We build large machines to order, one customer at a time, and pattern and composite-tooling shops keep asking us for a five-axis gantry CNC router.
It must cut a full-size car pattern in one set-up. We expect to build 12 a year.

1. Working travels 5,500 x 3,000 x 1,470 mm.
2. Workpieces up to 1.3 m high and 1,800 kg/m², held by customers' clamps for 28 mm T-slots at 250 mm.
3. The tool turns 180° and tilts 100°, each way.
4. Spindle of at least 9 kW and 20,000 rpm, HSK-F63, tools to 7 kg, 900 N of side force at the tip.
5. Rapids of 35 m/min lengthwise and across, 15 m/min vertically.
6. Cut surfaces within 0.5 mm over the whole work area.
7. Workpieces 2.8 m wide pass in at the front, or come from above by crane.
8. Halls give 7.2 m clear height, 12 x 11 m of floor for everything including opened cabinets, a 5 t crane and a 450 mm slab. Total mass up to 45 t.
9. Supply: 400 V three-phase, 32 kW connected, and air at 6 bar.
10. Two shifts a day in abrasive foam, resin and aluminium dust.
11. Nobody may reach moving axes. Access stays locked until standstill, and the stop circuit has two channels.
12. Places where people climb or tread carry 1 kN, handholds 200 N any way, fences a 500 N push at 1.5 m.
13. The tool head comes off on site without rewiring.
14. Works cost below €280,000.

Our shop welds, turns, grinds to 4 m, moulds small plastics, saws, cuts and folds plate to 4 m, mills to 1.6 m and paints. Nearby suppliers cast, forge, extrude, harden, and make rubber goods, springs and circuit boards; motion parts come from catalogues.

**Design reasoning**

## Loads at a tip three metres below its guides

I round the side force up to 1 kN. The tip lies 260 + 170 = 430 mm below the tilt axis. With the ram fully down it is 3.15 m below the ram's lower guide blocks, so stiffness governs the structure.

Estimated moving masses, still to be weighed, are bridge 3.9 t, saddle 0.7 t, and ram with head 0.85 t.

## Main choices

| Choice | Taken | Rejected, and why |
|---|---|---|
| What moves lengthwise | A bridge on high walls | A moving table: 6.0 m of table + 5.5 m of travel + 0.8 m of way covers = 12.3 m, over the 12 m floor |
| Walls | Hollow welded steel | Concrete filling: about 10 m³ in eight columns adds 24 t to 35 t, over 45 t |
| X and Y drive | Rack and pinion | A 6 m screw of 63 mm whips near 300 rpm; a 20 mm lead needs 1,750 rpm for 35 m/min |
| Ram | Box 420 mm wide | A 300 x 300 x 8 tube bends 0.37 mm at the tip under 1 kN; the box bends 0.11 to 0.16 mm |
| Front doors | Three leaves a side, two sliding | Two leaves a side open 2.79 m at most, under 2.8 m |
| Long rail seats | Ground bars on poured epoxy | Portal milling outside, for every long weldment, works against the cost aim |

## Walls, table and bridge

Each wall has a base beam, four columns at 2.16 m pitch and a 7.7 m side beam. The heaviest of these lifts is about 3 t, which suits the 5 t crane. Plates longer than 4 m are butt-welded from several lengths.

The X rails lie 400 mm apart on the side beam's 20 mm top plate, with a 300 mm deep stringer beside each rail's centreline.

The table is sixteen cast sections of 1.5 x 0.75 m, so each fits our mill. They are screwed and dowelled to ground bearers on levelling wedges. A section carries 22 kN, or 22,000 / (9.81 x 1.125) = 1,990 kg/m². Its two long walls alone, 18 mm thick at the foot, bear that at 22,000 x 1,436 / 8 / 265,000 = 15 MPa; even the weakest grey iron breaks at 100.

The crossbeam is a closed box, 500 x 870 mm, with nine ribs. With the saddle in the middle it sags 15.2 kN x (5 m)³ / 48EI = 0.05 mm. The saddle gives an estimated 0.2 mm at the tip under 1 kN across, with the ram down. That is to be tested.

## What each axis needs and gets

Acceleration is 583 mm/s in 0.5 s, or 1.2 m/s².

| Axis | Needs | Gets |
|---|---|---|
| X, loaded side | 3.2 t x 1.2 + 1 = 4.8 kN, and 0.5 kN for the motor's rotor while it speeds up | 5.6 kN rated, 13.9 kN peak |
| Y | 1.55 t x 1.2 + 1 = 2.9 kN, and 0.5 kN for the rotor | 5.6 kN rated |
| Z, holding and cutting | 8.4 - 5.4 + 1 = 4.0 kN; 9.4 kN without air | 12.2 kN rated |
| C | 1 kN x 0.43 m = 430 N m | 529 N m rated, 1,080 peak |
| A | 430 + 34 for 8 kg at the tip = 464 N m; the spindle itself is nearly balanced | 529 N m rated, 1,080 peak |

On X and Y the pinion travels 300 mm a turn through a 10:1 gearbox, so 35 m/min asks 1,170 rpm of a 1,500 rpm motor. The gearbox sees 28 x 10 x 0.95 = 266 N m against 450.

An X block bears about 12 kN, against 77.6 kN. The Z blocks' lower pair bears 5.2 kN from the tip force, against 49.5 kN for each block.

Z hangs on a 40 x 10 ball screw. Two air cylinders take 5.4 kN of the weight. If air fails, the screw needs 8,400 x 0.01 / 2π = 13 N m, and the motor's brake holds 43.

## A head of two like joints

C and A share one set of parts: a hollow 120:1 strain wave reducer, a frameless motor, a brake and two encoders. This halves the number of different parts. The second encoder reads the output, so the control takes out the gear's wind-up.

Screw friction carries the torque: 12 M8 x 16 kN x 0.15 x 0.055 m = 1,580 N m on an output, above the 1,080 peak. Each clocking dowel sits in a slot, so that it does not fight the pilot. The arm has one round dowel hole and one slot, so that its two dowels do not fight each other.

## Materials and processes at twelve a year

No family justifies hard tooling.

| Pieces | Material | Process | What it asks of the shape |
|---|---|---|---|
| Walls, bridge, saddle, ram | S235 | Laser-cut, folded where needed, welded; seats ground | Flat plates, lengths under 4 m |
| Bearers, rail and rack seats | S235 | Sawn flat bar, ground, drilled | Constant section |
| Ladder, walkway frames, guard posts | S235 tube | Sawn, welded | Straight tubes, plain or mitred ends |
| Hoods, covers, linings | DC01 sheet, 2 to 3 mm | Laser-cut, folded | Separate flat ends |
| Table sections, arm | Cast iron | Sand cast, machined | Draft and machining stock |
| Arm cover | Aluminium A356 | Sand cast, machined | Draft, spot faces |
| Joint housings, end shields, adapter | Aluminium 6061-T6 | Turned | Round, two chuckings |
| Neck | Aluminium 6061-T6 | Milled | Three set-ups |
| Rotor shafts | Steel C45 | Turned, milled, ground | Steps down to one end |

Rails, racks, gearboxes, motors, reducers, spindle, bellows, chains, control and safety devices are bought.

## Keeping dust out and people safe

Pleated bellows cover the X and Y ways, a skirt covers each X pinion, and one lubricator feeds blocks, racks and nut. Two guard locks hold the front leaves until standstill. Stop buttons and safety mats open a two-channel relay.

Lengthwise, the limit switch trips 65 mm before the buffers. At 35 m/min the bridge needs about 51 mm: 12 for a 20 ms delay and 39 to brake at 4.4 m/s², with both drives at their peak. Without torque, two 740 J buffers share 1.1 kJ: 0.93 from the moving mass and 0.08 from each X motor's rotor.

## Lines to a turning head

Cables run through closed chains of 200 mm bend radius. Two chains serve the ram, with power, earth and one cylinder's air hose in one, and signals and the other hoses in the other. The spindle's lines pass through 51 mm sleeves in both joints. All the head's lines unplug at a box behind a hatch in the ram, so the head comes off without rewiring.

## Order of assembly and service

1. Level the table bearers and fit the sections.
2. Set base beams, columns and side beams; bed the X seats to a laser line.
3. Fit carriages and crossbeam, then bed the Y seats.
4. Join ram and saddle on the bench and hang them as one.
5. Build up the head, then fit covers, chains, walkway, doors and cabinet.

Blocks, ball nut and head stand on spacers ground to suit. The Z motor lifts out through the cap's lid.

## Check against the brief

| Need | Verdict |
|---|---|
| 1 Travels | Met: 5,500 x 3,000 x 1,470 mm |
| 2 Workpieces | Met: tip rises 1.49 m above the table; 1,990 kg/m²; 28 mm slots at 250 |
| 3 Angles | Met: 200° and 110° each way |
| 4 Spindle and force | Spindle met: 10 kW, 24,000 rpm, HSK-F63. Side force still open: the axes' drives bear 8 kg and 1 kN. Whether the C reducer's own bearing takes the tilting moment, 1 kN x 0.79 m = 790 N m, has to be worked out from its maker's data; the spindle's own bearings are to be tested |
| 5 Rapids | Lengthwise and across met: 35 m/min. Vertical to be tested: the motor gives 20 m/min, but the long screw may whip: it turns at 1,500 rpm for 15 m/min, and whips near 2,200 if its lower support holds it |
| 6 Accuracy | To be tested on a cut block. Before that the whole error has to be worked out: under 1 kN across, ram and saddle alone give 0.11 + 0.2 = 0.31 mm, and bridge, head, guides and heat (0.06 mm per kelvin over 5.5 m) come on top |
| 7 Loading | Met: 3.12 m clear, open top |
| 8 Hall | Height and floor met: 6.46 m high at the upper buffer, about 10.2 x 9.6 m with the cabinet door swinging, but without the missing dust extractor, whose place has to be worked out; mass estimated at 35 t, to be weighed. With a full table the slab bears 35 + 18 m² x 1.8 = 67 t; how far it gives on the hall's ground has to be worked out |
| 9 Supply | 400 V and 6 bar met. 32 kW still open: the ratings add up to about 33 kW even without the missing dust extractor, so the control is to slow X and Y as the spindle's load rises, which has yet to be programmed. At its full load they run at 10 m/min, where their motors give 3 x 28 N m x 35 rad/s = 2.9 kW, not 3 x 4.4 = 13. That makes 33 - 13 + 3 = 23 kW, and about 4 more for losses if motors and drives reach 85%. About 5 kW are left for the extractor; whether they suffice has to be worked out |
| 10 Dust | Missed: the extraction is lacking, as said below. The covers are to be tested over time |
| 11 Safety | Missed: locks and two channels are provided, but the ladder is open: a climber can reach the moving bridge before he treads on a mat. A fence with a gate and a third guard lock must enclose the ladder's foot; its fit round the sloping column, the gate's swing and the lock's wiring have to be worked out. Whoever climbs takes the reset key along; the whole is to be assessed |
| 12 People | S235 yields at 235 MPa. Rungs met: 1,000 x 525 / 4 / 1,334 = 98 MPa; fence posts met: 500 x 1,480 / 6,350 = 117 MPa; handrails 107 MPa; chip aprons, landing, walkway deck and the fences' 2 mm sheets to be tested |
| 13 Head | Plugs provided; exchange to be tested |
| 14 Cost | Not costed, so open: parts and hours must be priced against €280,000 before release; epoxy beds, small table sections and like joints serve it |

Trade-offs I accept, except for the dust:

- The X and Y drives are limited to 35 m/min, though their motors could do more. At 40, with the saddle at one side, that side would need 3.2 t x 4.4 + 2 for the rotor = 16 kN to stop short of its buffer, over its drive's 13.9 kN peak. At 35 it needs 16 x (35 / 40)² = 12 kN.
- Without torque, and with the saddle at one side, the nearer buffer takes about 3.2 / 5.45 x 0.93 + 0.08 = 0.6 kJ of its 740 J. At 40 m/min it would take 0.8 kJ.
- The ball screw's support stands 3 mm below the screw's lower shoulder, which leaves a little less of the journal in it. At 1 mm some machines would need fitting there.
- Tools are changed by hand, and there is no dust extraction. The dust harms lungs and can burn, so a suction hood at the spindle and an extractor fit for aluminium dust must be added; hose, floor space and power have to be worked out.
- Cut edges need deburring by hand.
- Signal leads and oil lines that run against or close to sheet edges need sleeves at wiring.
- The head must be recalibrated after it has been apart.

## Loose dust and an open ladder

The model that follows doesn't yet have the cures for these two. Each of them holds up its release.

design.py (build123d, millimetres) builds the pieces and their assembly, and ends with product, the parts list, where each made piece names the folder of its shop programs. Part 1 of 7:

FILE: design.py
"""Five-axis high-rail gantry CNC router, working travels 5500 x 3000 x 1470.

X runs along the side beams, Y along the crossbeam, Z up; the doors are at -X.
Screws are of class 10.9; screws and nuts on the moving links are set with threadlocker.
"""
import math
from functools import reduce
from itertools import product as combinations
from operator import mul

from build123d import *


# ---- Stock and screws
# Members longer than 4 m are butt-welded from several plates
GROUND = 0.4  # ground off each seat
SKIN, WALL, PLATE, GUSSET, HEAVY = 2, 10, 12, 15, 20
DECK, FLANGE, MILLED = 20 - GROUND, 25 - GROUND, 24
BED, Z_BED, SPACER, HEAD_SPACER = FLANGE - DECK, 2, 3 - GROUND, 6 - GROUND
LEAD_IN = 0.5
CLEAR = {3: 3.4, 4: 4.5, 5: 5.5, 6: 6.6, 8: 9, 10: 11, 12: 13.5, 16: 17.5, 20: 22}
PITCH = {3: 0.5, 4: 0.7, 5: 0.8, 6: 1, 8: 1.25, 10: 1.5, 12: 1.75, 16: 2, 20: 2.5}
CAP_HEAD = {3: (5.5, 2.5), 4: (7, 3), 5: (8.5, 4), 6: (10, 5), 8: (13, 6), 10: (16, 8), 12: (18, 10), 16: (24, 14), 20: (30, 17)}  # diameter, key
BUTTON_HEAD = {5: (9.5, 2.75, 3), 6: (10.5, 3.3, 4), 8: (14, 4.4, 5)}  # diameter, height, key
HEX_HEAD = {6: (10, 4), 20: (30, 12.5)}  # across flats, height
CLINCH = {4: (5.4, 7.9, 2), 6: (8.7, 11, 4)}  # self-clinching nuts: hole, body, height

X_STROKE, Y_STROKE, Z_DOWN, Z_UP = 2750, 1500, 1400, 100
# From 583 mm/s the bridge stops in 51 mm, with 20 ms of delay; without torque, its two buffers take its 1.1 kJ.
TRIP, OVERRUN = 5, 70  # X and Y: from the end of the working stroke to the limit switch, and to the buffer
Z_OVERRUN = 10  # Z: from the limit switch to the buffer, at Z_DOWN and Z_UP
X_END, Y_END = X_STROKE + OVERRUN, Y_STROKE + OVERRUN
C_SWING, A_SWING = 200, 110

# ---- Walls. Across a wall, sizes run outward from the middle of its side beam.
WALL_Y = 2500
BASE_L, BASE_IN, BASE_OUT, BASE_Z, BASE_TOP = 7280, -335, 700, 70, 370
LUG_PITCH, LUG_W, LUG_OUT, LUG_BOLT, LUG_GAP = 1080, 220, 120, 65, 150
LUG_GUSSET = [(0, 0), (110, 0), (110, 50), (40, 130), (0, 130)]
MOUNT_W, MOUNT_L = 160, 200
VENT_D, MANHOLE_D, SEAM_LAND = 80, 200, 40
COLUMN_PITCH, COLUMN_W, COLUMN_H, COLUMN_NECK = 2160, 800, 1980, 335
COLUMN_KNEE, COLUMN_SHOULDER, COLUMN_HEAD_L = 240, 1745, 1140
POCKET_W, POCKET_H, POCKET_SILL, POCKET_BOLT = 165, 135, 45, 55
SIDE_POCKETS, TOP_POCKET_X, TOP_POCKET_Z = (10, 480), 205, 1810
COLUMN_GUSSET, GUSSET_PITCH = [(0, 0), (0, -210), (15, -210), (165, -15), (165, 0)], 270
BEAM_L, BEAM_W, BEAM_TOP, SEAT_L = 7700, 700, 2830, 1160
BEAM_RIB_WINDOW, STRINGER_H, STRINGER_Y = (300, 220), 300, 214
TAB_W, TAB_T, TAB_BELOW, TAB_ABOVE = 100, 25, 32, 32
BRACKET_END, BRACKET_Z, BRACKET_PLATE_Z, DRIP_W, DRIP_TOP = 4290, 2685, 2745, 760, 2903
BRACKET_LUG, BRACKET_SCREW_PITCH = (200, 70), (45, 36)
LINING_L, LINING_Z, LINING_ROWS, LINING_SCREW_X = 2410, (600, 2374), (630, 1450, 2270), 250
TRAY_T, TRAY_H, X_TRAY, Y_TRAY = 4, 60, (250, 2100), (140, 1950)  # width, length
X_TRAY_START, Y_TRAY_START, TRUNK_X = -2900, -1900, -2700
APRON_T, APRON_LIP, APRON_GAP, APRON_BRACKETS, APRON_BRACKET_T = 3, 40, 2, (14, 540), 6  # brackets: count, pitch
FLOOR_DUCT, FLOOR_DUCT_RIM = (240, 62, 1700), 40

# ---- Table: DIN 650 T-slots, 28 at 250
TABLE_FRONT, TABLE_TOP, TABLE_COUNT, APRON_DROP = -3575, 330 - GROUND, 4, 40  # T-nuts drop in between table and sill
SECTION_L, SECTION_W, SECTION_H, SECTION_GAP = 1500, 750, 210, 4  # in sections that suit the mill
SLOT_PITCH, SLOT_W, SLOT_DEPTH, TEE_W, TEE_H = 250, 28, 48, 46, 20
TABLE_SKIN, TABLE_RIB, TABLE_BAND, TABLE_BAND_DEPTH, TABLE_END = 36, 24, 76, 68, 56
TABLE_BOLT, TABLE_FOOT, TABLE_SINK_D, DRAIN_D, DRAIN_SPAN = (718, 125), 80, 26, 9, 1060
BEARER_W, BEARER_WEDGES, BEARER_ANCHOR, TABLE_DOWEL, TABLE_DOWEL_Y = 200, (6, 560), 76, (12, 40), 300  # wedges: count, pitch
DRAFT = 1.5

# ---- Guides, racks and drives
RAIL_45 = dict(w=45, h=38, waist=33, pitch=105, hole=14, head=20, sink=17)
RAIL_35 = dict(w=34, h=29, waist=25, pitch=80, hole=9, head=14, sink=12)
BLOCK_45 = dict(rail=RAIL_45, h=60, gap=9.5, w=120, body=86, flange=22, length=140, steel=97, holes=(80, 100), thread=12, deep=22)
BLOCK_35 = dict(rail=RAIL_35, h=48, gap=7.5, w=100, body=68, flange=18, length=112, steel=80, holes=(62, 82), thread=10, deep=18)
DOOR_BLOCK = BLOCK_35 | dict(w=70, holes=(50, 50), thread=8, deep=12)
RAIL_PLAY, OIL_NIPPLE = 0.04, (10, 12, 47)  # diameter, length, height
RIDE_45, RIDE_35 = BLOCK_45["h"] + SPACER, Z_BED + BLOCK_35["h"] + SPACER
X_RAIL_L, X_RAIL_JOINT, Y_RAIL_L, Z_RAIL_L = 3675, 105, 3990, 2480
X_RAIL_GAUGE, X_BLOCK_SPAN, Y_RAILS, Y_BLOCK_SPAN, Z_RAIL_GAUGE, Z_BLOCKS = 400, 1280, (150, 750), 600, 280, (300, 1050)
RAIL_PAD_W, RACK_PAD_W, RACK_PAD_BACK, DATUM_PIN, DATUM_PROUD, DATUM_PITCH = 70, 40, 25, (8, 20), 6, 840
MODULE, TOOTH_PITCH, PINION_TEETH, PRESSURE_ANGLE, BACKLASH = 3, 10, 30, 20, 0.2  # helical, 300 mm a turn
PINION_R = PINION_TEETH * TOOTH_PITCH / (2 * math.pi)
RACK_L, RACK_W, RACK_BACK, RACK_HOLE, RACK_HOLE_PITCH, RACK_SINK = 2000, 29, 26, 17, 125, 9
PINION_W, PINION_BORE, PINION_KEY, PINION_WASHER = 28, 40, (12, 23), (55, 5)
SHRINK = 0.04  # the ground pinion is shrunk on, so that its key does not bear the reversals alone
GEAR_RATIO, GEAR_D, GEAR_L, GEAR_PILOT, GEAR_PCD = 10, 140, 200, 100, 120
MESH_PLATE, MESH_SCREWS, MESH_HOLE, MESH_WASHER, DRIVE_HOLE = (280, 200), (230, 140), 15, (13, 24, 2.5), 160
SERVO_W, SERVO_PILOT, SERVO_PCD, SERVO_FLANGE, SERVO_SHAFT, SERVO_KEY = 180, 114.3, 200, 18, (35, 79), (10, 20.5)
SERVO_L, BRAKED_SERVO_L, SERVO_PLUG = 280, 330, 60
Z_BUFFER = (30, 20, 8, 14)  # diameter, height, stud, its length
BUFFER_D, BUFFER_L, BUFFER_COLLAR, BUFFER_STROKE, BUFFER_CAP, BUFFER_NUT = 45, 125, (57, 20), 50, (35, 10), 10
X_STOP, Y_STOP, STOP_W, STOP_RIM = 40, 45, 120, 40  # the buffer's height over its beam
STRIKER, TONGUE_W = (160, 68), 300
SWITCH_D, SWITCH_L, SWITCH_GAP, X_SWITCH_SPAN, Y_SWITCH_SPAN, SWITCH_TRACK, SWITCH_NUT = 12, 80, 2, 1400, 400, 90, (18, 6)
CAM_L, CAM_H, Z_CAM = 130, 45, (16, 5)

# ---- Bellows and cable chains
PLEAT, FABRIC, CUFF, BELLOWS_FLANGE, X_PLEATS, Y_PLEATS = 42, 2, 40, 2, 84, 52
X_BELLOWS = [(372, 4), (372, 220), (80, 340), (-80, 340), (-372, 220), (-372, 4)]  # over the side beam's top
Y_BELLOWS = [(250, 1010), (-190, 1010), (-380, 805), (-380, 40)]  # about the crossbeam's underside
X_BELLOWS_SCREWS = [(v, z) for v in (-356, 356) for z in (95, 195)]
Y_BELLOWS_SCREWS = [(-364, 90), (-364, 760), (-140, 994), (210, 994)]
SLIDER_X, SLIDER_W, SLIDER_EVERY = (-150, 220), 40, 5
CHAIN_W, WIDE_CHAIN_W, CHAIN_H, CHAIN_WALL, CHAIN_LINK, CHAIN_R, CHAIN_SPARE = 100, 125, 80, 1.5, 62, 200, 100
CHAIN_SCREW, CHAIN_SCREW_SPAN = 20, 50
X_CHAIN_END, X_CHAIN_OUT, Y_CHAIN_END, Y_CHAIN_X = 140, 530, -140, 320
Z_CHAIN_Y, Z_CHAIN_X, Z_CHAIN_R, Z_CHAIN_LOOP, Z_CHAIN_LEGS = 490, -670, 200, 735, (2245, 705)
Z_CHAIN_INLET, Z_CHAIN_OUTLET, DUCT_Y, DUCT_D = 1245, 3070, 330, 70

# ---- Bridge. Sizes are from the middle of the crossbeam's underside.
BRIDGE_X, BRIDGE_Z = 190, 3180
CARRIAGE_L, CARRIAGE_W, CARRIAGE_SKIRT, ACCESS_D = 1560, 680, 70, 26
HAND_HOLE, HAND_HOLE_Z = (460, 110), 175
BOX_L, BOX_IN, BOX_OUT, BOX_TOP, BOX_LID, BOX_CHAMFER = 580, 255, 600, 45, 6, 35
SKIRT_GAP, SKIRT_BULGE = 4, 100
HOOD_W, HOOD_H, HOOD_KNEE, HOOD_RIDGE, HOOD_FOOT, HOOD_RIM = 340, 750, 455, 405, 4, 30
CROSS_L, CROSS_W, CROSS_H = 5480, 500, 870
CROSS_RIBS = (-2500, -2040, -1360, -680, 0, 680, 1360, 2040, 2500)
RIB_DIAMOND, RIB_RIM, RIB_STRUT = (170, 330), 45, 70
CROSS_FOOT, CROSS_BOLT_PITCH, CROSS_DOWEL, LEDGE_L, LEDGE_W, LEDGE_LIP = (670, 480), (600, 120), (12, 40), 1125, 137, 16
CROSS_DUCT_Z, CROSS_DUCT_D, CROSS_WINDOW_Y = 520, 140, 900
MANIFOLD, MANIFOLD_AT, MANIFOLD_SCREWS = (36, 120, 30), (-228, 180), [(0, -48), (0, 48)]
OIL_INLETS, OIL_PORT_45, OIL_PORT_35, RACK_NOZZLE = [(-218, 170), (-218, 190)], 108, 48, 180  # a line passes this far from its block's middle
WALK_OUT, WALK_Z, WALK_DECK, WALK_ARM_PITCH, WALK_PAD, WALK_SCREWS = 975, 117, 5, 1100, (150, 150), (110, 110)
TUBE, TUBE_WALL, POST_PITCH, RAILING_TOP, MID_RAIL_Z, GATE_POST_X = 50, 3, 1375, 1440, 680, 740
MESH_PITCH, MESH_WIRE = 100, 3

# ---- Saddle, in the bridge's sizes
SADDLE_W, SADDLE_T, SADDLE_Z, SHELF_END = 796, 30 - GROUND, (60, 1164), 371
SHOE_W, SHOE_Z, WEB_Y, WEB_HOLES, WEB_HOLE_D = 114, (220, 1200), 150, (420, 680, 940), 110
SADDLE_RIBS, SADDLE_RIB_DUCT, SADDLE_RIB_DUCT_D = (225, 540, 860, 1110), (-430, 215), 44
Y_DRIVE_X, Y_SWITCH_X, Z_SWITCH = 10, 160, (44, 675)
NUT_BRACKET_W, NUT_BRACKET_H, NUT_BRACKET_NOSE, NUT_Z, NUT_BRACKET_SCREWS = 96, 100, 44, 1120, (56, 60)
YOKE_FRONT, YOKE_W, YOKE_Z, YOKE_SCREW_SPAN = -492, 350, 1228, 240
COVER_FRONT, COVER_W, COVER_CHAMFER, COVER_Z = -1040, 820, 75, (140, 1140)
COVER_SCREWS = [(-405, z) for z in (200, 600, 1000)]
REAR_HOOD = [(375, 1015), (375, 1495), (320, 1580), (200, 1625), (-380, 1625), (-380, 1190)]
REAR_HOOD_SCREWS = [(x, 1038) for x in (-280, 20, 320)]
COVER_PIN, COVER_PINS, REAR_HOOD_PINS, COVER_DROP = (8, 20), [(-405, 300), (-405, 900)], [(-130, 1038), (170, 1038)], 14
CHAIN_DUCT_FRONT, CHAIN_DUCT_W, CHAIN_DUCT_FLOOR, CHAIN_DUCT_Z = -492, 1090, 1442, 1540
JUNCTION, JUNCTION_X, LUBRICATOR, LUBRICATOR_AT = (216, 240, 340), 260, (130, 130, 200), (455, 250)
SADDLE_MANIFOLDS, OIL_DROP, NUT_PORT_Z = [(-220, -70), (-220, 70)], (-322, 200), 1128
BOARD, BOARD_T, BOARD_HOLES, STANDOFF_H = (100, 60), 1.6, (90, 50), 10
BOARD_INPUTS, BOARD_BUS, BOARD_ROW, END_BOARD_AT, SADDLE_BOARD_AT = (-34, -12, 12, 34), (0, 24), 20, (0, 690), (-190, 250)

# ---- Ram. Sizes are from where the C axis leaves its foot.
RAM_X, RAM_Z, RAM_L, RAM_W, RAM_WALL = -620, 2560, 3240, 420, 8
RAM_FRONT, RAM_BACK, RAM_SKIRT, RAM_KNEE, RAM_LEAN = -160, 160, 260, 2720, 55
RAM_FOOT_END, RAM_TOP_W, RAM_DUCT_Y, Z_RAIL_START = 245, 674, 100, 740
HATCH, HATCH_Z, HATCH_LAP, PLUG_BOX, PLUG_BOX_Z = (280, 460), 360, 25, (260, 100, 90), 490
Z_STOP = (30, 70, 80)
SCREW_X, SCREW_D, SCREW_LEAD, SCREW_L, JOURNAL_D, SCREW_END_D, SCREW_KEY = 212, 40, 10, 1730, 30, 22, (6, 13.5)
NUT_D, NUT_L, NUT_FLANGE, NUT_PCD, NUT_ANGLES = 63, 93, (93, 70, 14), 78, (45, 75, 105, 135, 225, 255, 285, 315)
THRUST_D, THRUST_W, THRUST_SEAT, THRUST_SPIGOT, THRUST_FLANGE, THRUST_PCD, THRUST_LIP = 62, 32, -14, 76, 110, 96, 54
STOOL_H, STOOL_W, STOOL_LEG_D, STOOL_SPIGOT, STOOL_SCREWS, THRUST_NIP, SUPPORT = 167, 240, 126, 10, (80, 208), 0.5, (100, 32, 76)
BALANCER_AT, BALANCER_W, BALANCER_BORE, BALANCER_ROD, BALANCER_SCREWS = (345, 100), 95, 80, 25, 72  # ISO 15552
BALANCER_STROKE, BALANCER_CAP, BALANCER_PISTON, BALANCER_NECK = 1520, 48, 32, 46  # ISO 15552: L8 is 128 and the stroke, WH is 46
CAP_W, CAP_L, CAP_H, CAP_KNEE, CAP_COVE, CAP_SCREW_SPAN = 820, 470, 550, 100, (350, 60), 400
CAP_HATCH_X, CAP_HATCH_W, CAP_LAP = 90, 240, 30
WING_OUT, WING_Z, WING_END, WING_PLATE = 545, (106, 544), 260, 6

# ---- Head: two like joints, a neck, an arm and a spindle
A_DROP, NOSE, HOLDER_L, CUTTER_L, CUTTER_D, SHRINK_FIT = 395, 260, 90, 80, 20, 0.03
WAVE_RATIO, WAVE_D, WAVE_DEPTH, WAVE_FLANGE, WAVE_PCD, WAVE_OUT = 120, 170, 50, (214, 18), 194, 42
WAVE_OUT_D, WAVE_OUT_PCD, WAVE_SHAFT, WAVE_BORE, WAVE_IN, WAVE_IN_D, WAVE_IN_PCD = 145, 110, 70, 60, -58, 78, 69
OUTPUT_PILOT, OUTPUT_DOWEL, OUTPUT_DOWEL_ANGLE, NECK_DOWEL = 3, (8, 20), 75, (10, 30)  # A's dowel lies under the adapter's cable slot
DOWEL_FLOAT, DOWEL_PLAY = 1, 0.04  # a dowel's room in its slot: each way along it, and across it
JOINT_FLANGE_D, JOINT_FLANGE_T, JOINT_PCD, JOINT_PILOT, JOINT_L = 260, 26, 238, 190, 140
STATOR_D, STATOR_BORE, STATOR_SEAT, STACK, END_TURNS, ROTOR_BORE = 145, 110, -74, 35, 10, 94
SHAFT_D, SHAFT_BORE, SHAFT_COLLAR, SHAFT_WEB, SHAFT_END = 90, 77.5, 100, 25, -199
BEARING_D, BEARING_W, BEARING_Z, PRESS = 115, 13, -136.5, 0.015  # 6818; its ground journal is k5
SHIELD_T, SHIELD_SPIGOT, SHIELD_PCD, LEAD_HOLE, MOTOR_SOCKET = 16, 4, 158, (12, -127), (15, 9)
BRAKE_D, BRAKE_L, BRAKE_PCD, BRAKE_BORE, BRAKE_FLATS, BRAKE_PLAY, DISC_D = 145, 26, 134, 88, 85, 0.1, 120
ENCODER_L, ENCODER_BORE, ENCODER_HUB, OUTPUT_ENCODER_L = 8, 84, (6, 9), 22  # hub: wall, length
SLEEVE_D, SLEEVE_WALL, SLEEVE_Z, SHAFT_RELIEF = 55, 2, (-222, 58), (74, 2)
NECK_R, NECK_H, NECK_POCKET_R, NECK_ROOF, NECK_SCREWS, NECK_LID = 105, 97, 68, 16, (174, 56), 3
ARM_R, ARM_TOP, ARM_CORNER, ARM_DEPTH, ARM_WALL, ARM_FLOOR = 144, 344, 44, 145, 10, 16
ARM_RIM, ARM_RIM_T, ARM_WINDOW, ARM_DUCT, SPOT_FACE = 20, 12, 64, 256, 2
ARM_COVER_DEPTH, ARM_COVER_WALL, ARM_COVER_ROUND = 138, 8, 34
SPINDLE_W, SPINDLE_TAIL, SPINDLE_FLANGE, SPINDLE_PILOT = 140, 200, (210, 15), (136, 3)
ADAPTER_T, ADAPTER_FLOOR, ADAPTER_SLOT = 60, 16, 90
PORT_OUT, PORT_UP, PORT_COMB = 16, 145, 122  # the spindle's sockets: off its side, and from the A axis; their strain relief
SPINDLE_PORTS = {"spindle": (0, 26), "saddle signals": (26, 16), "water out": (48, 16), "air": (-26, 16), "water in": (-48, 16)}  # place, diameter
HEAD_LINES = ["c", "a", "spindle", "c encoder", "a encoder", "saddle signals", "air", "water in", "water out"]
SOCKET_D, SOCKET_L, SOCKET_PITCH, SOCKET_OUT = 20, 15, 28, 65
SPINDLE_SCREWS = [(x, y) for x in (-86, 86) for y in (-34, 0, 34)]

# ---- Sill and doors: on each side one fixed and two sliding leaves
SILL_L, SILL_W, SILL_TOP, SILL_T, SILL_DECK, TRACK_W = 6400, 585, 360, 6, 8, 220
SILL_RIBS, SILL_FEET, SILL_FOOT_AT, SILL_FOOT_W = (-2440, -1480, -520, 520, 1480, 2440), (-2800, -1400, 0, 1400, 2800), [(-170, 0), (230, 0)], 100
DOOR_W, DOOR_H, DOOR_T, DOOR_Y, DOOR_BAR, STILE_W = 1200, 2320, 72, 2190, 20, 30
DOOR_X, DOOR_TRAVEL, DOOR_BLOCK_SPAN = (70, 170, 270), (1580, 800), 900  # behind the sill's front
WINDOW, WINDOW_CHAMFER, WINDOW_Y, WINDOW_Z = 215, 55, (-405, -148, 148, 405), (440, 695, 990, 1245)
PANE, PANE_T = 1080, 6
DOOR_BUMPER_D, DOOR_BUMPERS = 30, (1090, 1535)
DOOR_STOP, DOOR_STOP_SCREWS, DOOR_BUFFER = (60, 20, 40), [(-18, 0), (18, 0)], (56, 20, 30)
DOOR_LOCK, DOOR_LOCK_AT, TONGUE_AT, TONGUE_BLADE, TONGUE_Z = (40, 180, 40), (128, 170), (51, 300), (14, 170, 4), 28
DOG, DOG_PAD, CATCH_BAR, CATCH_LUG, SEAL_W, OVERLAP = (18, 20), 5, 6, (22, 20), 30, 55
JAMB_X, JAMB_Y, JAMB_H, JAMB_RETURN, JAMB_SCREWS = 345, (1650, 2830), 1960, 60, (1720, 2080, 2760)
GUARD_X, GUARD_PITCH, GUARD_W, GUARD_SOLE, GUARD_ANCHORS = 3656, 1080, 1078, (-60, 240), (90, 200)  # across the rear

# ---- Ladder
LADDER_X, LADDER_W, LADDER_LEAN, LADDER_KNEE, LANDING_Z, STAND_OFF_Z = 3212, 575, 8, (1200, 200), 2620, 1440
RUNGS, RUNG_PITCH, RUNG_D, RUNG_WALL, FIRST_RUNG, LANDING_T = 10, 240, 28, 3, 40, 6
HANDRAIL, HANDRAIL_OUT, HANDRAIL_Z, HANDRAIL_POST, TIE = 25, 260, 2922, 755, 20
LADDER_LUG, LADDER_LUG_T, LADDER_SCREWS = (130, 80), 8, [(-48, 0), (48, 0)]

# ---- Stop stations and safety mats
STATION, STATION_PAD, STATION_Z, LADDER_STATION_OUT, WALK_STATION = (80, 80, 45), (70, 130, 6), 1300, 385, (2550, 760)
MAT_T, LANDING_MAT, WALK_MAT = 11, (510, 440), (660, 2700)

# ---- Cabinet, console and services
CABINET_AT, CABINET, CABINET_FLOOR = (-2700, -3735), (1400, 570, 1780), 4
CABINET_DOOR, CABINET_GAP, CABINET_POST_W, CABINET_RAILS, CABINET_SWING = 25, 3, 40, (4, 540), 200  # rails: count, pitch; it folds back to the cooler
HINGE_D, HINGE_L, HINGE_PIN, HINGE_LEAF, HINGE_PITCH = 16, 60, (9, 30), 16, 650
LOCK_IN, LOCK_D, LOCK_BEZEL, LOCK_SHAFT, LOCK_TONGUE = 62, 22, (28, 4), 12, (45, 18, 4)
PANEL_Y, PANEL_Z, PANEL_T, POST_T = 230, (200, 1700), 5, 6
COOLER, COOLER_Z = (350, 950, 175), 1265
COOLER_PORT, COOLER_PORT_PITCH, COOLER_SCREWS, BEZEL = (280, 240), 560, (374, 400), 6
ISOLATOR_AT, ISOLATOR_W, ISOLATOR_D, ISOLATOR_L, ISOLATOR_SCREWS = (-70, 680), 88, 64, 70, 68
CABINET_UNITS = {  # width, height, depth; middles on the mounting plate
    "Servo drive": ((110, 300, 220), [(x, 1000) for x in (-560, -430, -300, -170)]),
    "Head drive": ((60, 180, 150), [(-50, 940), (40, 940)]),
    "Spindle inverter": ((220, 350, 210), [(240, 1025)]),
    "CNC control": ((240, 200, 90), [(520, 950)]),
    "Control supply": ((65, 125, 115), [(620, 1480)]),
    "Service breakers": ((108, 90, 75), [(525, 1480)]),
    "Safety relay": ((70, 100, 115), [(432, 1480)]),
    "Circuit protector": ((70, 100, 115), [(352, 1480)]),
    "Drive breakers": ((378, 90, 75), [(117, 1480)]),
    "Braking resistor": ((80, 300, 60), [(x, 500) for x in (-600, -470, -340, 300)]),
    "Earth bar": ((30, 240, 30), [(560, 620)]),
    "Contactor": ((75, 120, 120), [(-230, 1480), (-130, 1480)]),
    "Line filter": ((90, 250, 150), [(-380, 1480)]),
    "Main breaker": ((105, 160, 100), [(-560, 1480)]),
}
UNIT_EAR, UNIT_EAR_T, STUD_H = 20, 4, 20
ENTRY_W, ENTRY_H, GROMMET_D, GROMMET_Z, SQUEEZE = 220, 65, 25, 30, 0.3  # cable entries of cabinet and console
CONSOLE_AT, CONSOLE_TURN, CONSOLE_W, CONSOLE_T = (-5575, -2563), -30, 500, 3
CONSOLE_KNEE, CONSOLE_LEAN, CONSOLE_FACE = 860, 18, 700
CONSOLE_BACK = [(580, 0), (580, 130), (460, 200), (150, 200), (150, 850), (345, 1465), (262, 1580), (212, 1530)]
DESK = [(24, 940), (-235, 940), (-225, 838)]
DESK_EAR, DESK_PLUG = [(-80, 838), (-60, 790), (0, 765)], (-45, 855)
OPERATOR_PANEL, OPERATOR_PANEL_AT, OPERATOR_SCREWS, STOP_AT = (440, 570, 8), 385, (416, 546), (170, -240)
CHILLER, CHILLER_AT, AIR_AT = (560, 480, 900), (-2100, 3700), (-3250, 3700)
PATTERN_NOSE, PATTERN_TRACK, PATTERN_WHEEL, PATTERN_AXLES = -3230, 1560, (660, 240), [(850, 320), (3450, 320)]
PATTERN = [(0, 1150, 210, 520), (150, 1560, 140, 630), (600, 1800, 110, 790), (1250, 1820, 110, 930), (1900, 1820, 110, 1200),
           (2600, 1820, 110, 1260), (3300, 1820, 110, 1120), (3900, 1760, 130, 950), (4300, 1450, 240, 860)]  # station, width, bottom, top


# ================================================================ Patterns and features
def tan(degrees):
    return math.tan(math.radians(degrees))


def cos(degrees):
    return math.cos(math.radians(degrees))


def sin(degrees):
    return math.sin(math.radians(degrees))


def row(count, pitch, middle=0):
    return [middle + (k - (count - 1) / 2) * pitch for k in range(count)]


def grid(xs, ys):
    return [(x, y) for x in xs for y in ys]


def corners(w, h, *middles):
    return [p for x, y in middles or [(0, 0)] for p in grid(row(2, w, x), row(2, h, y))]


def ring(d, count, start=0):
    return [(d / 2 * cos(start + 360 * k / count), d / 2 * sin(start + 360 * k / count)) for k in range(count)]


def span(x0, x1, y0, y1):
    return [(x0, y0), (x1, y0), (x1, y1), (x0, y1)]


def rect(w, h, x=0, y=0):
    return span(x - w / 2, x + w / 2, y - h / 2, y + h / 2)


def both_sides(half):
    return half + [(-x, y) for x, y in reversed(half)]


def octagon(w, cut, x=0, y=0):
    a, b = w / 2, w / 2 - cut
    return [(x + u, y + v) for u, v in both_sides([(b, -a), (a, -b), (a, b), (b, a)])]


def inset(path, by):
    """An open path moved to its left."""
    ways = [(Vector(b) - Vector(a)).normalized() for a, b in zip(path, path[1:])]
    lefts = [Vector(-w.Y, w.X) for w in ways]
    moved = [Vector(p) + (a + b) * (by / (1 + a.dot(b))) for p, a, b in zip(path, lefts[:1] + lefts, lefts + lefts[-1:])]
    return [(p.X, p.Y) for p in moved]


def pad(outline, height, z=0, plane=Plane.XY, mode=Mode.ADD):
    with BuildSketch(plane.offset(z)) as sketch:
        Polygon(*outline, align=None)
    extrude(sketch.sketch, amount=height, dir=plane.z_dir, mode=mode)


def windows(outlines, depth, z=0, plane=Plane.XY, radius=0):
    with BuildSketch(plane.offset(z)) as sketch:
        for outline in outlines:
            Polygon(*outline, align=None)
        if radius:
            fillet(sketch.vertices(), radius)
    extrude(sketch.sketch, amount=depth, dir=plane.z_dir, mode=Mode.SUBTRACT)


def boss(d, height, z=0, at=((0, 0),), plane=Plane.XY, mode=Mode.ADD):
    with BuildSketch(plane.offset(z)) as sketch:
        with Locations(*at):
            Circle(d / 2)
    extrude(sketch.sketch, amount=height, dir=plane.z_dir, mode=mode)


def holes(at, d, depth, z=0, plane=Plane.XY):
    boss(d, depth, z, at, plane, Mode.SUBTRACT)


def turned(profile, lead_ins=()):
    """A (radius, z) profile revolved about Z; lead_ins are the corners that get a chamfer."""
    with BuildSketch(Plane.XZ) as sketch:
        Polygon(*profile, align=None)
        for k in lead_ins:
            chamfer(sketch.vertices().sort_by_distance((*profile[k], 0))[0], LEAD_IN)
    revolve(sketch.sketch, Axis.Z)


def bend_radius(thickness):
    return thickness if thickness < 6 else 1.5 * thickness


def fold(path, thickness, length, z=0):
    """Sheet that lies to the left of a path, bent at each of its corners."""
    inner, radius = inset(path, thickness), bend_radius(thickness)
    with BuildSketch(Plane.XY.offset(z)) as sketch:
        Polygon(*path, *reversed(inner), align=None)
        for a, b, c, opposite in zip(path, path[1:], path[2:], inner[1:]):
            left = (Vector(b) - Vector(a)).cross(Vector(c) - Vector(b)).Z > 0
            for corner, outside in ((b, left), (opposite, not left)):
                fillet(sketch.vertices().sort_by_distance((*corner, 0))[0], radius + thickness * outside)
    extrude(sketch.sketch, amount=length, dir=(0, 0, 1))


def box_tube(w, h, wall, length, bevels=(0, 0)):
    """Hollow section along Z; its ends lean by the bevels, about X."""
    with BuildSketch(Plane.XY.offset(-h)) as sketch:
        RectangleRounded(w, h, 2 * wall)
        RectangleRounded(w - 2 * wall, h - 2 * wall, wall, mode=Mode.SUBTRACT)
    extrude(sketch.sketch, amount=length + 2 * h)
    a, b = (h * tan(angle) for angle in bevels)
    pad([(-h, -a), (h, a), (h, length + b), (-h, length - b)], 2 * w, -w, Plane.YZ, Mode.INTERSECT)


# ================================================================ The parts list
CENTRE = [(0, 0)]
ACROSS, ALONG = Plane.YZ.location, Plane.XZ.location  # a plate stands across X, or along it
TURN, QUARTER, FLIP = Rot(0, 0, 180), Rot(0, 0, 90), Rot(180, 0, 0)
BOTH_WAYS = [Pos(), TURN]
STEEL, SHEET, ALUMINIUM = "mild steel S235", "steel DC01", "aluminium 6061-T6"
WHITE, RED, YELLOW, BLACK, GREY = "#f0f0f0 paint", "#ee1414 paint", "#f2cf2a paint", "#222222 paint", "#55585c paint"
RACK_SET = "helical rack and pinion set, module 3, hardened and ground"
GEARBOX = "planetary gearbox 140, 10 to 1, 450 N m, 800 N m peak"
SERVO = "AC servo motor 180, 400 V 4.4 kW, 28 N m at 1500 rpm, absolute encoder"
BRAKED_SERVO = "AC servo motor 180, 400 V 4.5 kW, 21.5 N m at 2000 rpm, absolute encoder, 24 V brake of 43 N m"
BALL_SCREW = "ball screw and nut 40 x 10, thread 1730 long, 52.9 kN"
THRUST_PAIR = "angular contact ball bearing pair 30 x 62 x 32, 60 degrees"
BALANCER = "ISO air cylinder 80 x 1520, pulls 2720 N at 6 bar"
REDUCER = "strain wave reducer, hollow unit 50, 120 to 1, 529 N m, 1080 N m peak, bore 60"
FRAMELESS = "frameless servo motor 400 V, 145 x 35, bore 94, 7 N m at 1600 rpm, 17 N m peak"
ROTOR_BEARING = "sealed ball bearing 6818 C3, 90 x 115 x 13"
BRAKE = "spring-applied hollow-shaft brake 8 N m, 24 V, bore 88 with flats"
ENCODER = "absolute inductive ring encoder, bore 84, 19 bit, multi-turn"
OUTPUT_ENCODER = "absolute angle encoder with its own bearing, hollow shaft 55, 23 bit"
ELECTROSPINDLE = "spindle motor 400 V 10 kW, 9 N m, 24000 rpm, HSK-F63, liquid-cooled, with tool release valve and button"
PROXIMITY = ("inductive proximity switch M12 x 1, 4 mm range, PNP, normally closed, 24 V", "nickel", 35, "brass")
PIECES, PLACES, BODY_OF, SETS = {}, {}, {}, {}


def each(*factors):
    """All products of places; a factor is one place or a list of them."""
    return [reduce(mul, chain) for chain in combinations(*(f if isinstance(f, list) else [f] for f in factors))]


def over(points, z=0):
    return [Pos(x, y, z) for x, y in points]


def under(points, z=0):
    return each(over(points, z), FLIP)


def listed(name, entry, bodies, places, key=None):
    """Enters copies of a piece; several bodies share them evenly."""
    bodies, places = [bodies] if isinstance(bodies, str) else bodies, each(places)
    PIECES[name] = entry
    for k, place in enumerate(places):
        PLACES.setdefault(name, []).append(place)
        copy = f"{name}-{len(PLACES[name])}"
        BODY_OF[copy] = bodies[k * len(bodies) // len(places)]
        SETS.setdefault(key or name, []).append(copy)


def made(name, bodies, places, finish=WHITE, material=STEEL):
    listed(name, {"folder": name.lower().replace(" ", "_"), "material": material, "finish": finish}, bodies, places)


def bought(name, bodies, places, sold_as, finish, grams, material="steel", key=None, **more):
    listed(name, {"bought": sold_as, "material": material, "finish": finish, "grams": grams, **more}, bodies, places, key)


def screws(key, d, length, bodies, places, kind="Cap screw"):
    standard = {"Cap screw": "ISO4762", "Button screw": "ISO7380", "Hex bolt": "ISO4017", "Set screw": "ISO4026"}[kind]
    finish = "zinc steel" if kind in ("Button screw", "Hex bolt") else "blackened steel"
    listed(f"{kind} M{d}x{length}", {"bought": f"{standard} M{d}x{length}", "finish": finish}, bodies, places, key)


def dowels(key, size, bodies, places):
    listed("Dowel pin {}x{}".format(*size), {"bought": "ISO2338 {}x{}".format(*size), "finish": "bright steel"}, bodies, places, key)


def clinch_nuts(key, d, bodies, seats, grip):
    """A nut pressed into thin sheet, grip below each screw's seat."""
    listed(f"Clinch nut M{d}", {"bought": f"CLINCH M{d}", "finish": "zinc steel"}, bodies, each(seats, under(CENTRE, -grip)), key)


def threads(points, d, z0, z1, male=False, pitch=None, plane=Plane.XY):
    return [{"male": male, "d": d, "pitch": pitch or PITCH[d], "from": list(plane.from_local_coords((x, y, z0))),
             "to": list(plane.from_local_coords((x, y, z1)))} for x, y in points]


def hexagon(across_flats):
    return ring(across_flats / cos(30), 6)


def make_cap_screw(d, length):
    head, key = CAP_HEAD[d]
    with BuildPart() as screw:
        boss(head, d)
        boss(d, -length)
        windows([hexagon(key)], -0.55 * d, d)
    return screw.part


def make_button_screw(d, length):
    head, height, key = BUTTON_HEAD[d]
    with BuildPart() as screw:
        turned([(0, -length), (d / 2, -length), (d / 2, 0), (head / 2, 0), (head / 2, height / 4), (0.62 * key, height), (0, height)])
        windows([hexagon(key)], -0.6 * height, height)
    return screw.part


def make_hex_bolt(d, length):
    flats, height = HEX_HEAD[d]
    with BuildPart() as bolt:
        pad(hexagon(flats), height)
        boss(d, -length)
    return bolt.part


def make_clinch_nut(d):
    shank, body, height = CLINCH[d]
    with BuildPart() as nut:
        turned([(d / 2, -0.9), (shank / 2, -0.9), (shank / 2, 0), (body / 2, 0), (body / 2, height), (d / 2, height)])
    return nut.part


def make_dowel_pin(d, length):
    with BuildPart() as pin:
        turned(span(0, d / 2, 0, length), [1, 2])
    return pin.part


def rail_holes(size, length):
    return row(round(length / size["pitch"]), size["pitch"])


def make_set_screw(d, length):
    with BuildPart() as screw:
        boss(d, -length)
        windows([hexagon(d / 2)], -d / 2)
    return screw.part


# ================================================================ Base beams
WALLS = [Pos(0, -WALL_Y, 0) * TURN, Pos(0, WALL_Y, 0)]  # near, far
BASE_W, BASE_MID = BASE_OUT - BASE_IN, (BASE_OUT + BASE_IN) / 2
BASE_WEB_H = BASE_TOP - BASE_Z - GUSSET - HEAVY
BASE_END_L = COLUMN_PITCH + COLUMN_W
BASE_MIDDLE_L = BASE_L - 2 * BASE_END_L
BASES = each(WALLS, Pos(0, BASE_MID, BASE_Z))
BASE_ENDS = over(grid(row(2, 2 * COLUMN_PITCH), [0]))
COLUMN_X = row(4, COLUMN_PITCH)
RIB_X = [x - WALL / 2 for middle in COLUMN_X for x in row(2, COLUMN_W - WALL, middle)]
FOOT_BOLTS = {(-1, 0): grid([POCKET_BOLT - COLUMN_W / 2], SIDE_POCKETS), (1, 0): grid([COLUMN_W / 2 - POCKET_BOLT], SIDE_POCKETS),
              (0, 1): [(0, BASE_OUT - POCKET_BOLT)], (0, -1): [(0, BASE_IN + POCKET_BOLT)]}  # by the way their pockets open
LUGS = each(BASES, BOTH_WAYS, over(grid(row(7, LUG_PITCH), [BASE_W / 2])))


def base_sole(length, lugs):
    pad(rect(length, BASE_W), GUSSET)
    for x in row(lugs, LUG_PITCH):
        pad(rect(LUG_W, BASE_W + 2 * LUG_OUT, x), GUSSET)
    holes(grid(row(lugs, LUG_PITCH), row(2, BASE_W + 2 * LUG_BOLT)), CLEAR[20], GUSSET)


def make_base_end_sole():
    with BuildPart() as sole:
        base_sole(BASE_END_L, 3)
    return sole.part


made("Base end sole", "frame", each(BASES, BASE_ENDS))


def make_base_middle_sole():
    with BuildPart() as sole:
        base_sole(BASE_MIDDLE_L, 1)
    return sole.part


made("Base middle sole", "frame", BASES)


def make_base_web():
    with BuildPart() as web:
        pad(span(0, BASE_L / 2, 0, BASE_WEB_H), WALL)
    return web.part


made("Base web", "frame", each(BASES, BOTH_WAYS, over(grid([-BASE_L / 2, 0], [BASE_W / 2]), GUSSET), ALONG))


def make_base_rib():
    with BuildPart() as rib:
        pad(rect(BASE_W - 2 * WALL, BASE_WEB_H), WALL)
        holes(CENTRE, VENT_D, WALL)
    return rib.part


made("Base rib", "frame", each(BASES, over(grid(RIB_X, [0]), GUSSET + BASE_WEB_H / 2), ACROSS))


def make_base_end_deck():
    with BuildPart() as deck:
        pad(rect(BASE_END_L + SEAM_LAND, BASE_W, SEAM_LAND / 2), HEAVY)
        holes([(middle + x, v - BASE_MID) for middle in row(2, COLUMN_PITCH) for bolts in FOOT_BOLTS.values() for x, v in bolts], 20, HEAVY)
    return deck.part


made("Base end deck", "frame", each(BASES, Pos(0, 0, GUSSET + BASE_WEB_H), [BASE_ENDS[0], BASE_ENDS[1] * Pos(0, 0, HEAVY) * Rot(0, 180, 0)]))


def make_base_middle_deck():
    with BuildPart() as deck:
        pad(rect(BASE_MIDDLE_L - 2 * SEAM_LAND, BASE_W), HEAVY)
    return deck.part


made("Base middle deck", "frame", each(BASES, Pos(0, 0, GUSSET + BASE_WEB_H)))


def make_lug_gusset():
    with BuildPart() as gusset:
        pad(LUG_GUSSET, GUSSET)
    return gusset.part


made("Lug gusset", "frame", each(LUGS, over(grid([-LUG_GAP / 2 - GUSSET, LUG_GAP / 2], [0]), GUSSET), ACROSS))


def make_levelling_wedge():
    with BuildPart() as wedge:
        pad(span(-MOUNT_W / 2, MOUNT_W / 2, 40 - MOUNT_L, 40), BASE_Z)
        holes(CENTRE, 20, -40, BASE_Z)
    return wedge.part


def wedges(key, places):
    bought("Levelling wedge", "frame", places, "levelling wedge 200 x 160 x 70, M20, grouted into the slab", WHITE, 12000, "cast iron", key,
           threads=threads(CENTRE, 20, BASE_Z, BASE_Z - 36))


wedges("wall wedges", each(LUGS, Pos(0, LUG_BOLT, -BASE_Z)))
screws("anchors", 20, 45, "frame", each(LUGS, Pos(0, LUG_BOLT, GUSSET)), "Hex bolt")

# ================================================================ Columns
COLUMNS = each(WALLS, over(grid(COLUMN_X, [0]), BASE_TOP))
COLUMN_INSIDE, COLUMN_TOP = COLUMN_W - 2 * WALL, COLUMN_H - FLANGE
SLOPE = math.degrees(math.atan2(BASE_OUT - COLUMN_NECK, COLUMN_SHOULDER - COLUMN_KNEE))
POCKET_Z = POCKET_SILL + POCKET_H / 2
POCKET_BOLTS = grid(row(2, 2 * TOP_POCKET_X), [COLUMN_NECK - POCKET_BOLT])
WING_BOLTS = corners((COLUMN_W + COLUMN_HEAD_L) / 2, GUSSET_PITCH)


def make_column_foot():
    with BuildPart() as foot:
        pad(span(-COLUMN_W / 2, COLUMN_W / 2, BASE_IN, BASE_OUT), FLANGE)
        holes(sum(FOOT_BOLTS.values(), []), CLEAR[20], FLANGE)
    return foot.part


made("Column foot", "frame", COLUMNS)


def make_column_side():
    with BuildPart() as plate:
        pad([(BASE_IN, FLANGE), (BASE_OUT, FLANGE), (BASE_OUT, COLUMN_KNEE), (COLUMN_NECK, COLUMN_SHOULDER),
             (COLUMN_NECK, COLUMN_TOP), (BASE_IN, COLUMN_TOP)], WALL)
        windows([rect(POCKET_W, POCKET_H, v, POCKET_Z) for v in SIDE_POCKETS], WALL, radius=WALL / 2)
    return plate.part


made("Column side", "frame", each(COLUMNS, over(grid([-COLUMN_W / 2, COLUMN_INSIDE / 2], [0])), ACROSS))


def make_column_back():
    with BuildPart() as plate:
        pad(span(-COLUMN_INSIDE / 2, COLUMN_INSIDE / 2, FLANGE, COLUMN_TOP), WALL)
        windows([rect(POCKET_W, POCKET_H, 0, POCKET_Z)], WALL, radius=WALL / 2)
        holes(grid(row(3, LINING_SCREW_X), [z - BASE_TOP for z in LINING_ROWS]), 6, WALL)
    return plate.part


made("Column back", "frame", each(COLUMNS, Pos(0, BASE_IN + WALL, 0), ALONG))


def make_column_toe():
    with BuildPart() as toe:
        pad(span(-COLUMN_INSIDE / 2, COLUMN_INSIDE / 2, FLANGE, COLUMN_KNEE), WALL)
        windows([rect(POCKET_W, POCKET_H, 0, POCKET_Z)], WALL, radius=WALL / 2)
    return toe.part


made("Column toe", "frame", each(COLUMNS, Pos(0, BASE_OUT, 0), ALONG))


def make_column_slope():
    with BuildPart() as plate:
        pad(span(-COLUMN_INSIDE / 2, COLUMN_INSIDE / 2, WALL * tan(SLOPE), (COLUMN_SHOULDER - COLUMN_KNEE) / cos(SLOPE)), WALL)
    return plate.part


made("Column slope", "frame", each(COLUMNS, Pos(0, BASE_OUT, COLUMN_KNEE), Rot(SLOPE, 0, 0), ALONG))


def make_column_neck():
    with BuildPart() as neck:
        pad(span(-COLUMN_INSIDE / 2, COLUMN_INSIDE / 2, 0, COLUMN_TOP - COLUMN_SHOULDER), WALL)
        windows([span(x - POCKET_W / 2, x + POCKET_W / 2, TOP_POCKET_Z - COLUMN_SHOULDER, COLUMN_H) for x, _ in POCKET_BOLTS], WALL, radius=WALL / 2)
    return neck.part


made("Column neck", "frame", each(COLUMNS, Pos(0, COLUMN_NECK, COLUMN_SHOULDER), ALONG))


def make_column_lower_rib():
    with BuildPart() as rib:
        pad(rect(COLUMN_INSIDE, BASE_W - 2 * WALL), WALL)
        holes(CENTRE, 2 * MANHOLE_D, WALL)
    return rib.part


made("Column lower rib", "frame", each(COLUMNS, Pos(0, BASE_MID, COLUMN_KNEE - 2 * WALL)))


def make_column_upper_rib():
    with BuildPart() as rib:
        pad(rect(COLUMN_INSIDE, 2 * (COLUMN_NECK - WALL)), WALL)
        holes(CENTRE, MANHOLE_D, WALL)
    return rib.part


made("Column upper rib", "frame", each(COLUMNS, Pos(0, 0, COLUMN_SHOULDER + WALL)))


def make_column_head():
    with BuildPart() as head:
        pad(rect(COLUMN_HEAD_L, 2 * COLUMN_NECK), FLANGE)
        holes(POCKET_BOLTS + WING_BOLTS, CLEAR[20], FLANGE)
    return head.part


made("Column head", "frame", each(COLUMNS, Pos(0, 0, COLUMN_TOP)))


def make_column_gusset():
    with BuildPart() as gusset:
        pad(COLUMN_GUSSET, GUSSET)
    return gusset.part


made("Column gusset", "frame", each(COLUMNS, BOTH_WAYS, over(grid([COLUMN_W / 2], row(3, GUSSET_PITCH, GUSSET / 2)), COLUMN_TOP), ALONG))
for opening, bolts in FOOT_BOLTS.items():
    facing = Rot(0, 0, math.degrees(math.atan2(opening[1], opening[0])))
    screws("column feet", 20, 45, "frame", each(COLUMNS, over(bolts, FLANGE), facing))
screws("column pockets", 20, 45, "frame", each(COLUMNS, over(POCKET_BOLTS, COLUMN_TOP), QUARTER, FLIP))
screws("column wings", 20, 45, "frame", each(COLUMNS, under(WING_BOLTS, COLUMN_TOP)))

# ================================================================ Side beams
SEAT_Z = BASE_TOP + COLUMN_H
BEAM_FLOOR = SEAT_Z + FLANGE
BEAM_HALF, BEAM_WEB_H = BEAM_L / 2 - WALL, BEAM_TOP - HEAVY - BEAM_FLOOR - WALL
BEAM_HALVES = over(grid(row(2, BEAM_HALF), [0]))
BEAM_ENDS = each(WALLS, BOTH_WAYS)
BRACKET_H = BEAM_TOP - TRAY_T - BRACKET_Z
BRACKET_L = BRACKET_END - BEAM_L / 2
BRACKET_ROOT_SCREWS = corners(BEAM_W - 160, BRACKET_H / 2)


def make_beam_seat():
    with BuildPart() as seat:
        pad(span(-SEAT_L / 2, SEAT_L / 2, BASE_IN, BEAM_W / 2), FLANGE)
        windows([rect(COLUMN_W - 100, BEAM_W / 2)], FLANGE, radius=50)
        holes(POCKET_BOLTS + WING_BOLTS, 20, FLANGE)
    return seat.part


made("Beam seat", "frame", each(COLUMNS, Pos(0, 0, COLUMN_H)))


def make_beam_floor():
    with BuildPart() as floor:
        pad(rect(BEAM_HALF, BEAM_W), WALL)
        holes(CENTRE, CLEAR[20], WALL)  # vent
    return floor.part


made("Beam floor", "frame", each(WALLS, BEAM_HALVES, Pos(0, 0, BEAM_FLOOR)))


def make_beam_web():
    with BuildPart() as web:
        pad(rect(BEAM_HALF, BEAM_WEB_H), WALL)
    return web.part


made("Beam web", "frame", each(WALLS, BOTH_WAYS, BEAM_HALVES, Pos(0, BEAM_W / 2, BEAM_FLOOR + WALL + BEAM_WEB_H / 2), ALONG))

def make_beam_rib():
    with BuildPart() as rib:
        pad(rect(BEAM_W - 2 * WALL, BEAM_WEB_H), WALL)
        windows([rect(*BEAM_RIB_WINDOW)], WALL, radius=VENT_D)
        windows([rect(PLATE + 0.4, 2 * STRINGER_H, y, BEAM_WEB_H / 2) for y in row(2, 2 * STRINGER_Y)], WALL)
    return rib.part


made("Beam rib", "frame", each(WALLS, over(grid(RIB_X, [0]), BEAM_FLOOR + WALL + BEAM_WEB_H / 2), ACROSS))


def make_beam_stringer():  # under each X rail
    with BuildPart() as stringer:
        pad(span(-BEAM_HALF / 2, BEAM_HALF / 2, -STRINGER_H, 0), PLATE)
    return stringer.part


made("Beam stringer", "frame", each(WALLS, BOTH_WAYS, BEAM_HALVES, Pos(0, STRINGER_Y + PLATE / 2, BEAM_TOP - HEAVY), ALONG))


def make_beam_top():
    with BuildPart() as top:
        pad(rect(BEAM_HALF, BEAM_W), HEAVY)
        holes(grid([x - BEAM_HALF / 2 for x in rail_holes(RAIL_45, 2 * (X_RAIL_L + X_RAIL_JOINT)) if x > 0], row(2, X_RAIL_GAUGE)), 12, HEAVY)
    return top.part


made("Beam top", "frame", each(BEAM_ENDS, Pos(BEAM_HALF / 2, 0, BEAM_TOP - HEAVY)))


def make_beam_end():
    with BuildPart() as plate:
        middle = BRACKET_Z + BRACKET_H / 2
        pad(span(-BEAM_W / 2, BEAM_W / 2, BEAM_FLOOR - middle, BEAM_TOP - middle), WALL)
        holes(BRACKET_ROOT_SCREWS, 10, WALL)
    return plate.part


made("Beam end", "frame", each(BEAM_ENDS, Pos(BEAM_HALF, 0, BRACKET_Z + BRACKET_H / 2), ACROSS))


def make_jack_tab():  # its screw bears on the column's head and aligns the beam
    with BuildPart() as tab:
        pad(span(-TAB_W / 2, TAB_W / 2, -TAB_BELOW, TAB_ABOVE), TAB_T)
        holes(CENTRE, 12, TAB_T)
    return tab.part


made("Jack tab", "frame", each(COLUMNS, Pos(0, BEAM_W / 2, COLUMN_H - FLANGE / 2), TURN, ALONG))
screws("jack screws", 12, 40, "frame", each(PLACES["Jack tab"], Pos(0, 0, TAB_T)), "Set screw")

# ---- Brackets that carry the folded bellows past the beam's ends
BRACKET_LUG_AT = (BRACKET_END - BRACKET_LUG[0] / 2, BRACKET_PLATE_Z + BRACKET_LUG[1] / 2 + 2)
BRACKET_SCREWS = grid(row(4, BRACKET_SCREW_PITCH[0]), row(2, BRACKET_SCREW_PITCH[1]))
BRACKET_LUGS = each(BEAM_ENDS, Pos(BRACKET_LUG_AT[0], 0, BRACKET_LUG_AT[1]))


def make_bracket_root():
    with BuildPart() as root:
        pad(rect(BEAM_W - 2 * WALL, BRACKET_H), WALL)
        holes(BRACKET_ROOT_SCREWS, CLEAR[10], WALL)
    return root.part


made("Bracket root", "frame", each(PLACES["Beam end"], Pos(0, 0, WALL)))
screws("bracket roots", 10, 20, "frame", each(PLACES["Bracket root"], over(BRACKET_ROOT_SCREWS, WALL)))


def make_bracket_cheek():
    with BuildPart() as cheek:
        x, z = BRACKET_LUG_AT
        pad(span(BEAM_L / 2 - x, BRACKET_END - x, BRACKET_Z - z, BRACKET_Z + BRACKET_H - z), WALL)
        holes(BRACKET_SCREWS, CLEAR[8], WALL)
    return cheek.part


made("Bracket cheek", "frame", each(BRACKET_LUGS, over(grid([0], [WALL - BEAM_W / 2, BEAM_W / 2])), ALONG))


def channel(width, height):
    return [(-width / 2, height), (-width / 2, 0), (width / 2, 0), (width / 2, height)]


DRIP_TRAY = channel(DRIP_W, DRIP_TOP - BEAM_TOP + TRAY_T)


def make_bracket_tray():
    with BuildPart() as tray:
        fold(DRIP_TRAY, TRAY_T, BRACKET_L)
    return tray.part


made("Bracket tray", "frame", each(BEAM_ENDS, Pos(BEAM_L / 2, 0, BEAM_TOP - TRAY_T), ACROSS))


def make_bellows_end_plate():
    with BuildPart() as plate:
        gable = inset(X_BELLOWS, -WALL)[1:3]
        pad(both_sides([(gable[0][0], BRACKET_PLATE_Z - BEAM_TOP), *gable]), WALL)
        holes(X_BELLOWS_SCREWS, 6, WALL)
    return plate.part


made("Bellows end plate", "frame", each(BEAM_ENDS, Pos(BRACKET_END, 0, BEAM_TOP), ACROSS))


def make_end_plate_lug():
    with BuildPart() as lug:
        pad(rect(*BRACKET_LUG), WALL)
        holes(BRACKET_SCREWS, 8, WALL)
    return lug.part


made("End plate lug", "frame", each(BRACKET_LUGS, BOTH_WAYS, Pos(0, 2 * WALL - BEAM_W / 2, 0), ALONG))
screws("end plates", 8, 20, "frame", each(PLACES["End plate lug"], over(BRACKET_SCREWS, 2 * WALL)), "Button screw")

# ---- Linings, chip aprons and cable trays
LININGS = each(WALLS, over(grid(row(3, LINING_L), [BASE_IN])))
LINING_SCREWS = row(2, COLUMN_PITCH)
APRON_REACH = WALL_Y + BASE_IN - SKIN - TABLE_COUNT * SECTION_W / 2 - APRON_T - APRON_GAP
APRON_EDGE = TABLE_TOP - APRON_DROP - LINING_ROWS[0]
APRON = [(-APRON_REACH, APRON_EDGE - APRON_LIP), (-APRON_REACH, APRON_EDGE), (0, -50), (0, 25)]
DUCT_HAT = both_sides([(FLOOR_DUCT[0] / 2 + FLOOR_DUCT_RIM, SKIN), (FLOOR_DUCT[0] / 2, SKIN), (FLOOR_DUCT[0] / 2, FLOOR_DUCT[1])])
X_CHANNEL, Y_CHANNEL = channel(X_TRAY[0], TRAY_H), channel(Y_TRAY[0], TRAY_H)
X_SEAT = BEAM_TOP + FLANGE
SOLE_Z = X_SEAT + RIDE_45
CHAIN_DROP = 2 * CHAIN_R + CHAIN_H


def make_wall_lining():
    with BuildPart() as lining:
        pad(span(1 - LINING_L / 2, LINING_L / 2 - 1, 0, LINING_Z[1] - LINING_Z[0]), SKIN)
        holes(grid(LINING_SCREWS, [z - LINING_Z[0] for z in LINING_ROWS]), CLEAR[6], SKIN)
        holes([(0, STATION_Z - LINING_Z[0])], CLEAR[6], SKIN)  # for a stop station's cable
    return lining.part


made("Wall lining", "frame", each(LININGS, Pos(0, 0, LINING_Z[0]), ALONG), WHITE, SHEET)


def make_chip_apron():
    with BuildPart() as apron:
        fold(APRON, APRON_T, LINING_L - 2, 1 - LINING_L / 2)
        holes(grid([0], LINING_SCREWS), CLEAR[6], -APRON_T, plane=Plane.YZ)
    return apron.part


made("Chip apron", "frame", each(LININGS, Pos(0, -SKIN, LINING_ROWS[0]), ACROSS))
screws("linings", 6, 12, "frame", each(LININGS, ALONG, over(grid(LINING_SCREWS, LINING_ROWS[1:]), SKIN)), "Button screw")
screws("aprons", 6, 12, "frame", each(LININGS, ALONG, over(grid(LINING_SCREWS, LINING_ROWS[:1]), SKIN + APRON_T)), "Button screw")


def make_apron_bracket():  # the aprons lie on these and may be walked on
    with BuildPart() as bracket:
        edge, root = (Vector(x, z + LINING_ROWS[0]) for x, z in APRON[1:3])
        tip, heel = (edge + (root - edge) * share for share in (0.02, 0.96))
        pad([(SKIN, BASE_Z + 2 * GUSSET), (SKIN, BASE_TOP - HEAVY), (heel.X, BASE_TOP), (heel.X, heel.Y), (tip.X, tip.Y), (tip.X, tip.Y - APRON_LIP)],
            APRON_BRACKET_T)
    return bracket.part


made("Apron bracket", "frame", each(WALLS, over(grid(row(*APRON_BRACKETS, -APRON_BRACKET_T / 2), [BASE_IN - SKIN])), ACROSS))


def make_wall_cable_tray():
    with BuildPart() as tray:
        fold(X_CHANNEL, TRAY_T, X_TRAY[1])
        chain_end = BRIDGE_X + X_CHAIN_END + CHAIN_SCREW - X_TRAY_START - X_TRAY[1]
        holes(grid(row(2, CHAIN_SCREW_SPAN, X_CHAIN_OUT - (BEAM_W + X_TRAY[0]) / 2), [chain_end]), CLINCH[6][0], -TRAY_T, plane=Plane.XZ)
    return tray.part


made("Wall cable tray", "frame", each([Pos(X_TRAY_START + k * X_TRAY[1], WALL_Y + (BEAM_W + X_TRAY[0]) / 2, SOLE_Z - CHAIN_DROP - TRAY_T) for k in range(3)], ACROSS))


def make_cable_riser():
    with BuildPart() as riser:
        fold(Y_CHANNEL, TRAY_T, SEAT_Z - 2 * BASE_Z)
    return riser.part


made("Cable riser", "frame", Pos(TRUNK_X, WALL_Y + BASE_OUT, 2 * BASE_Z))


def make_floor_duct():  # keeps chips off the cables that cross under the table
    with BuildPart() as duct:
        fold(DUCT_HAT, SKIN, FLOOR_DUCT[2])
        holes(corners(FLOOR_DUCT[0] + FLOOR_DUCT_RIM, FLOOR_DUCT[2] - 200, (0, FLOOR_DUCT[2] / 2)), CLEAR[8], -SKIN, plane=Plane.XZ)  # floor anchors
    return duct.part


made("Floor duct", "frame", each(over(grid([TRUNK_X], [0, FLOOR_DUCT[2]])), ALONG), GREY, SHEET)

# ================================================================ Table
TABLE_X = TABLE_FRONT + TABLE_COUNT * SECTION_L / 2
SECTIONS = over(grid(row(TABLE_COUNT, SECTION_L, TABLE_X), row(TABLE_COUNT, SECTION_W)), TABLE_TOP - SECTION_H)
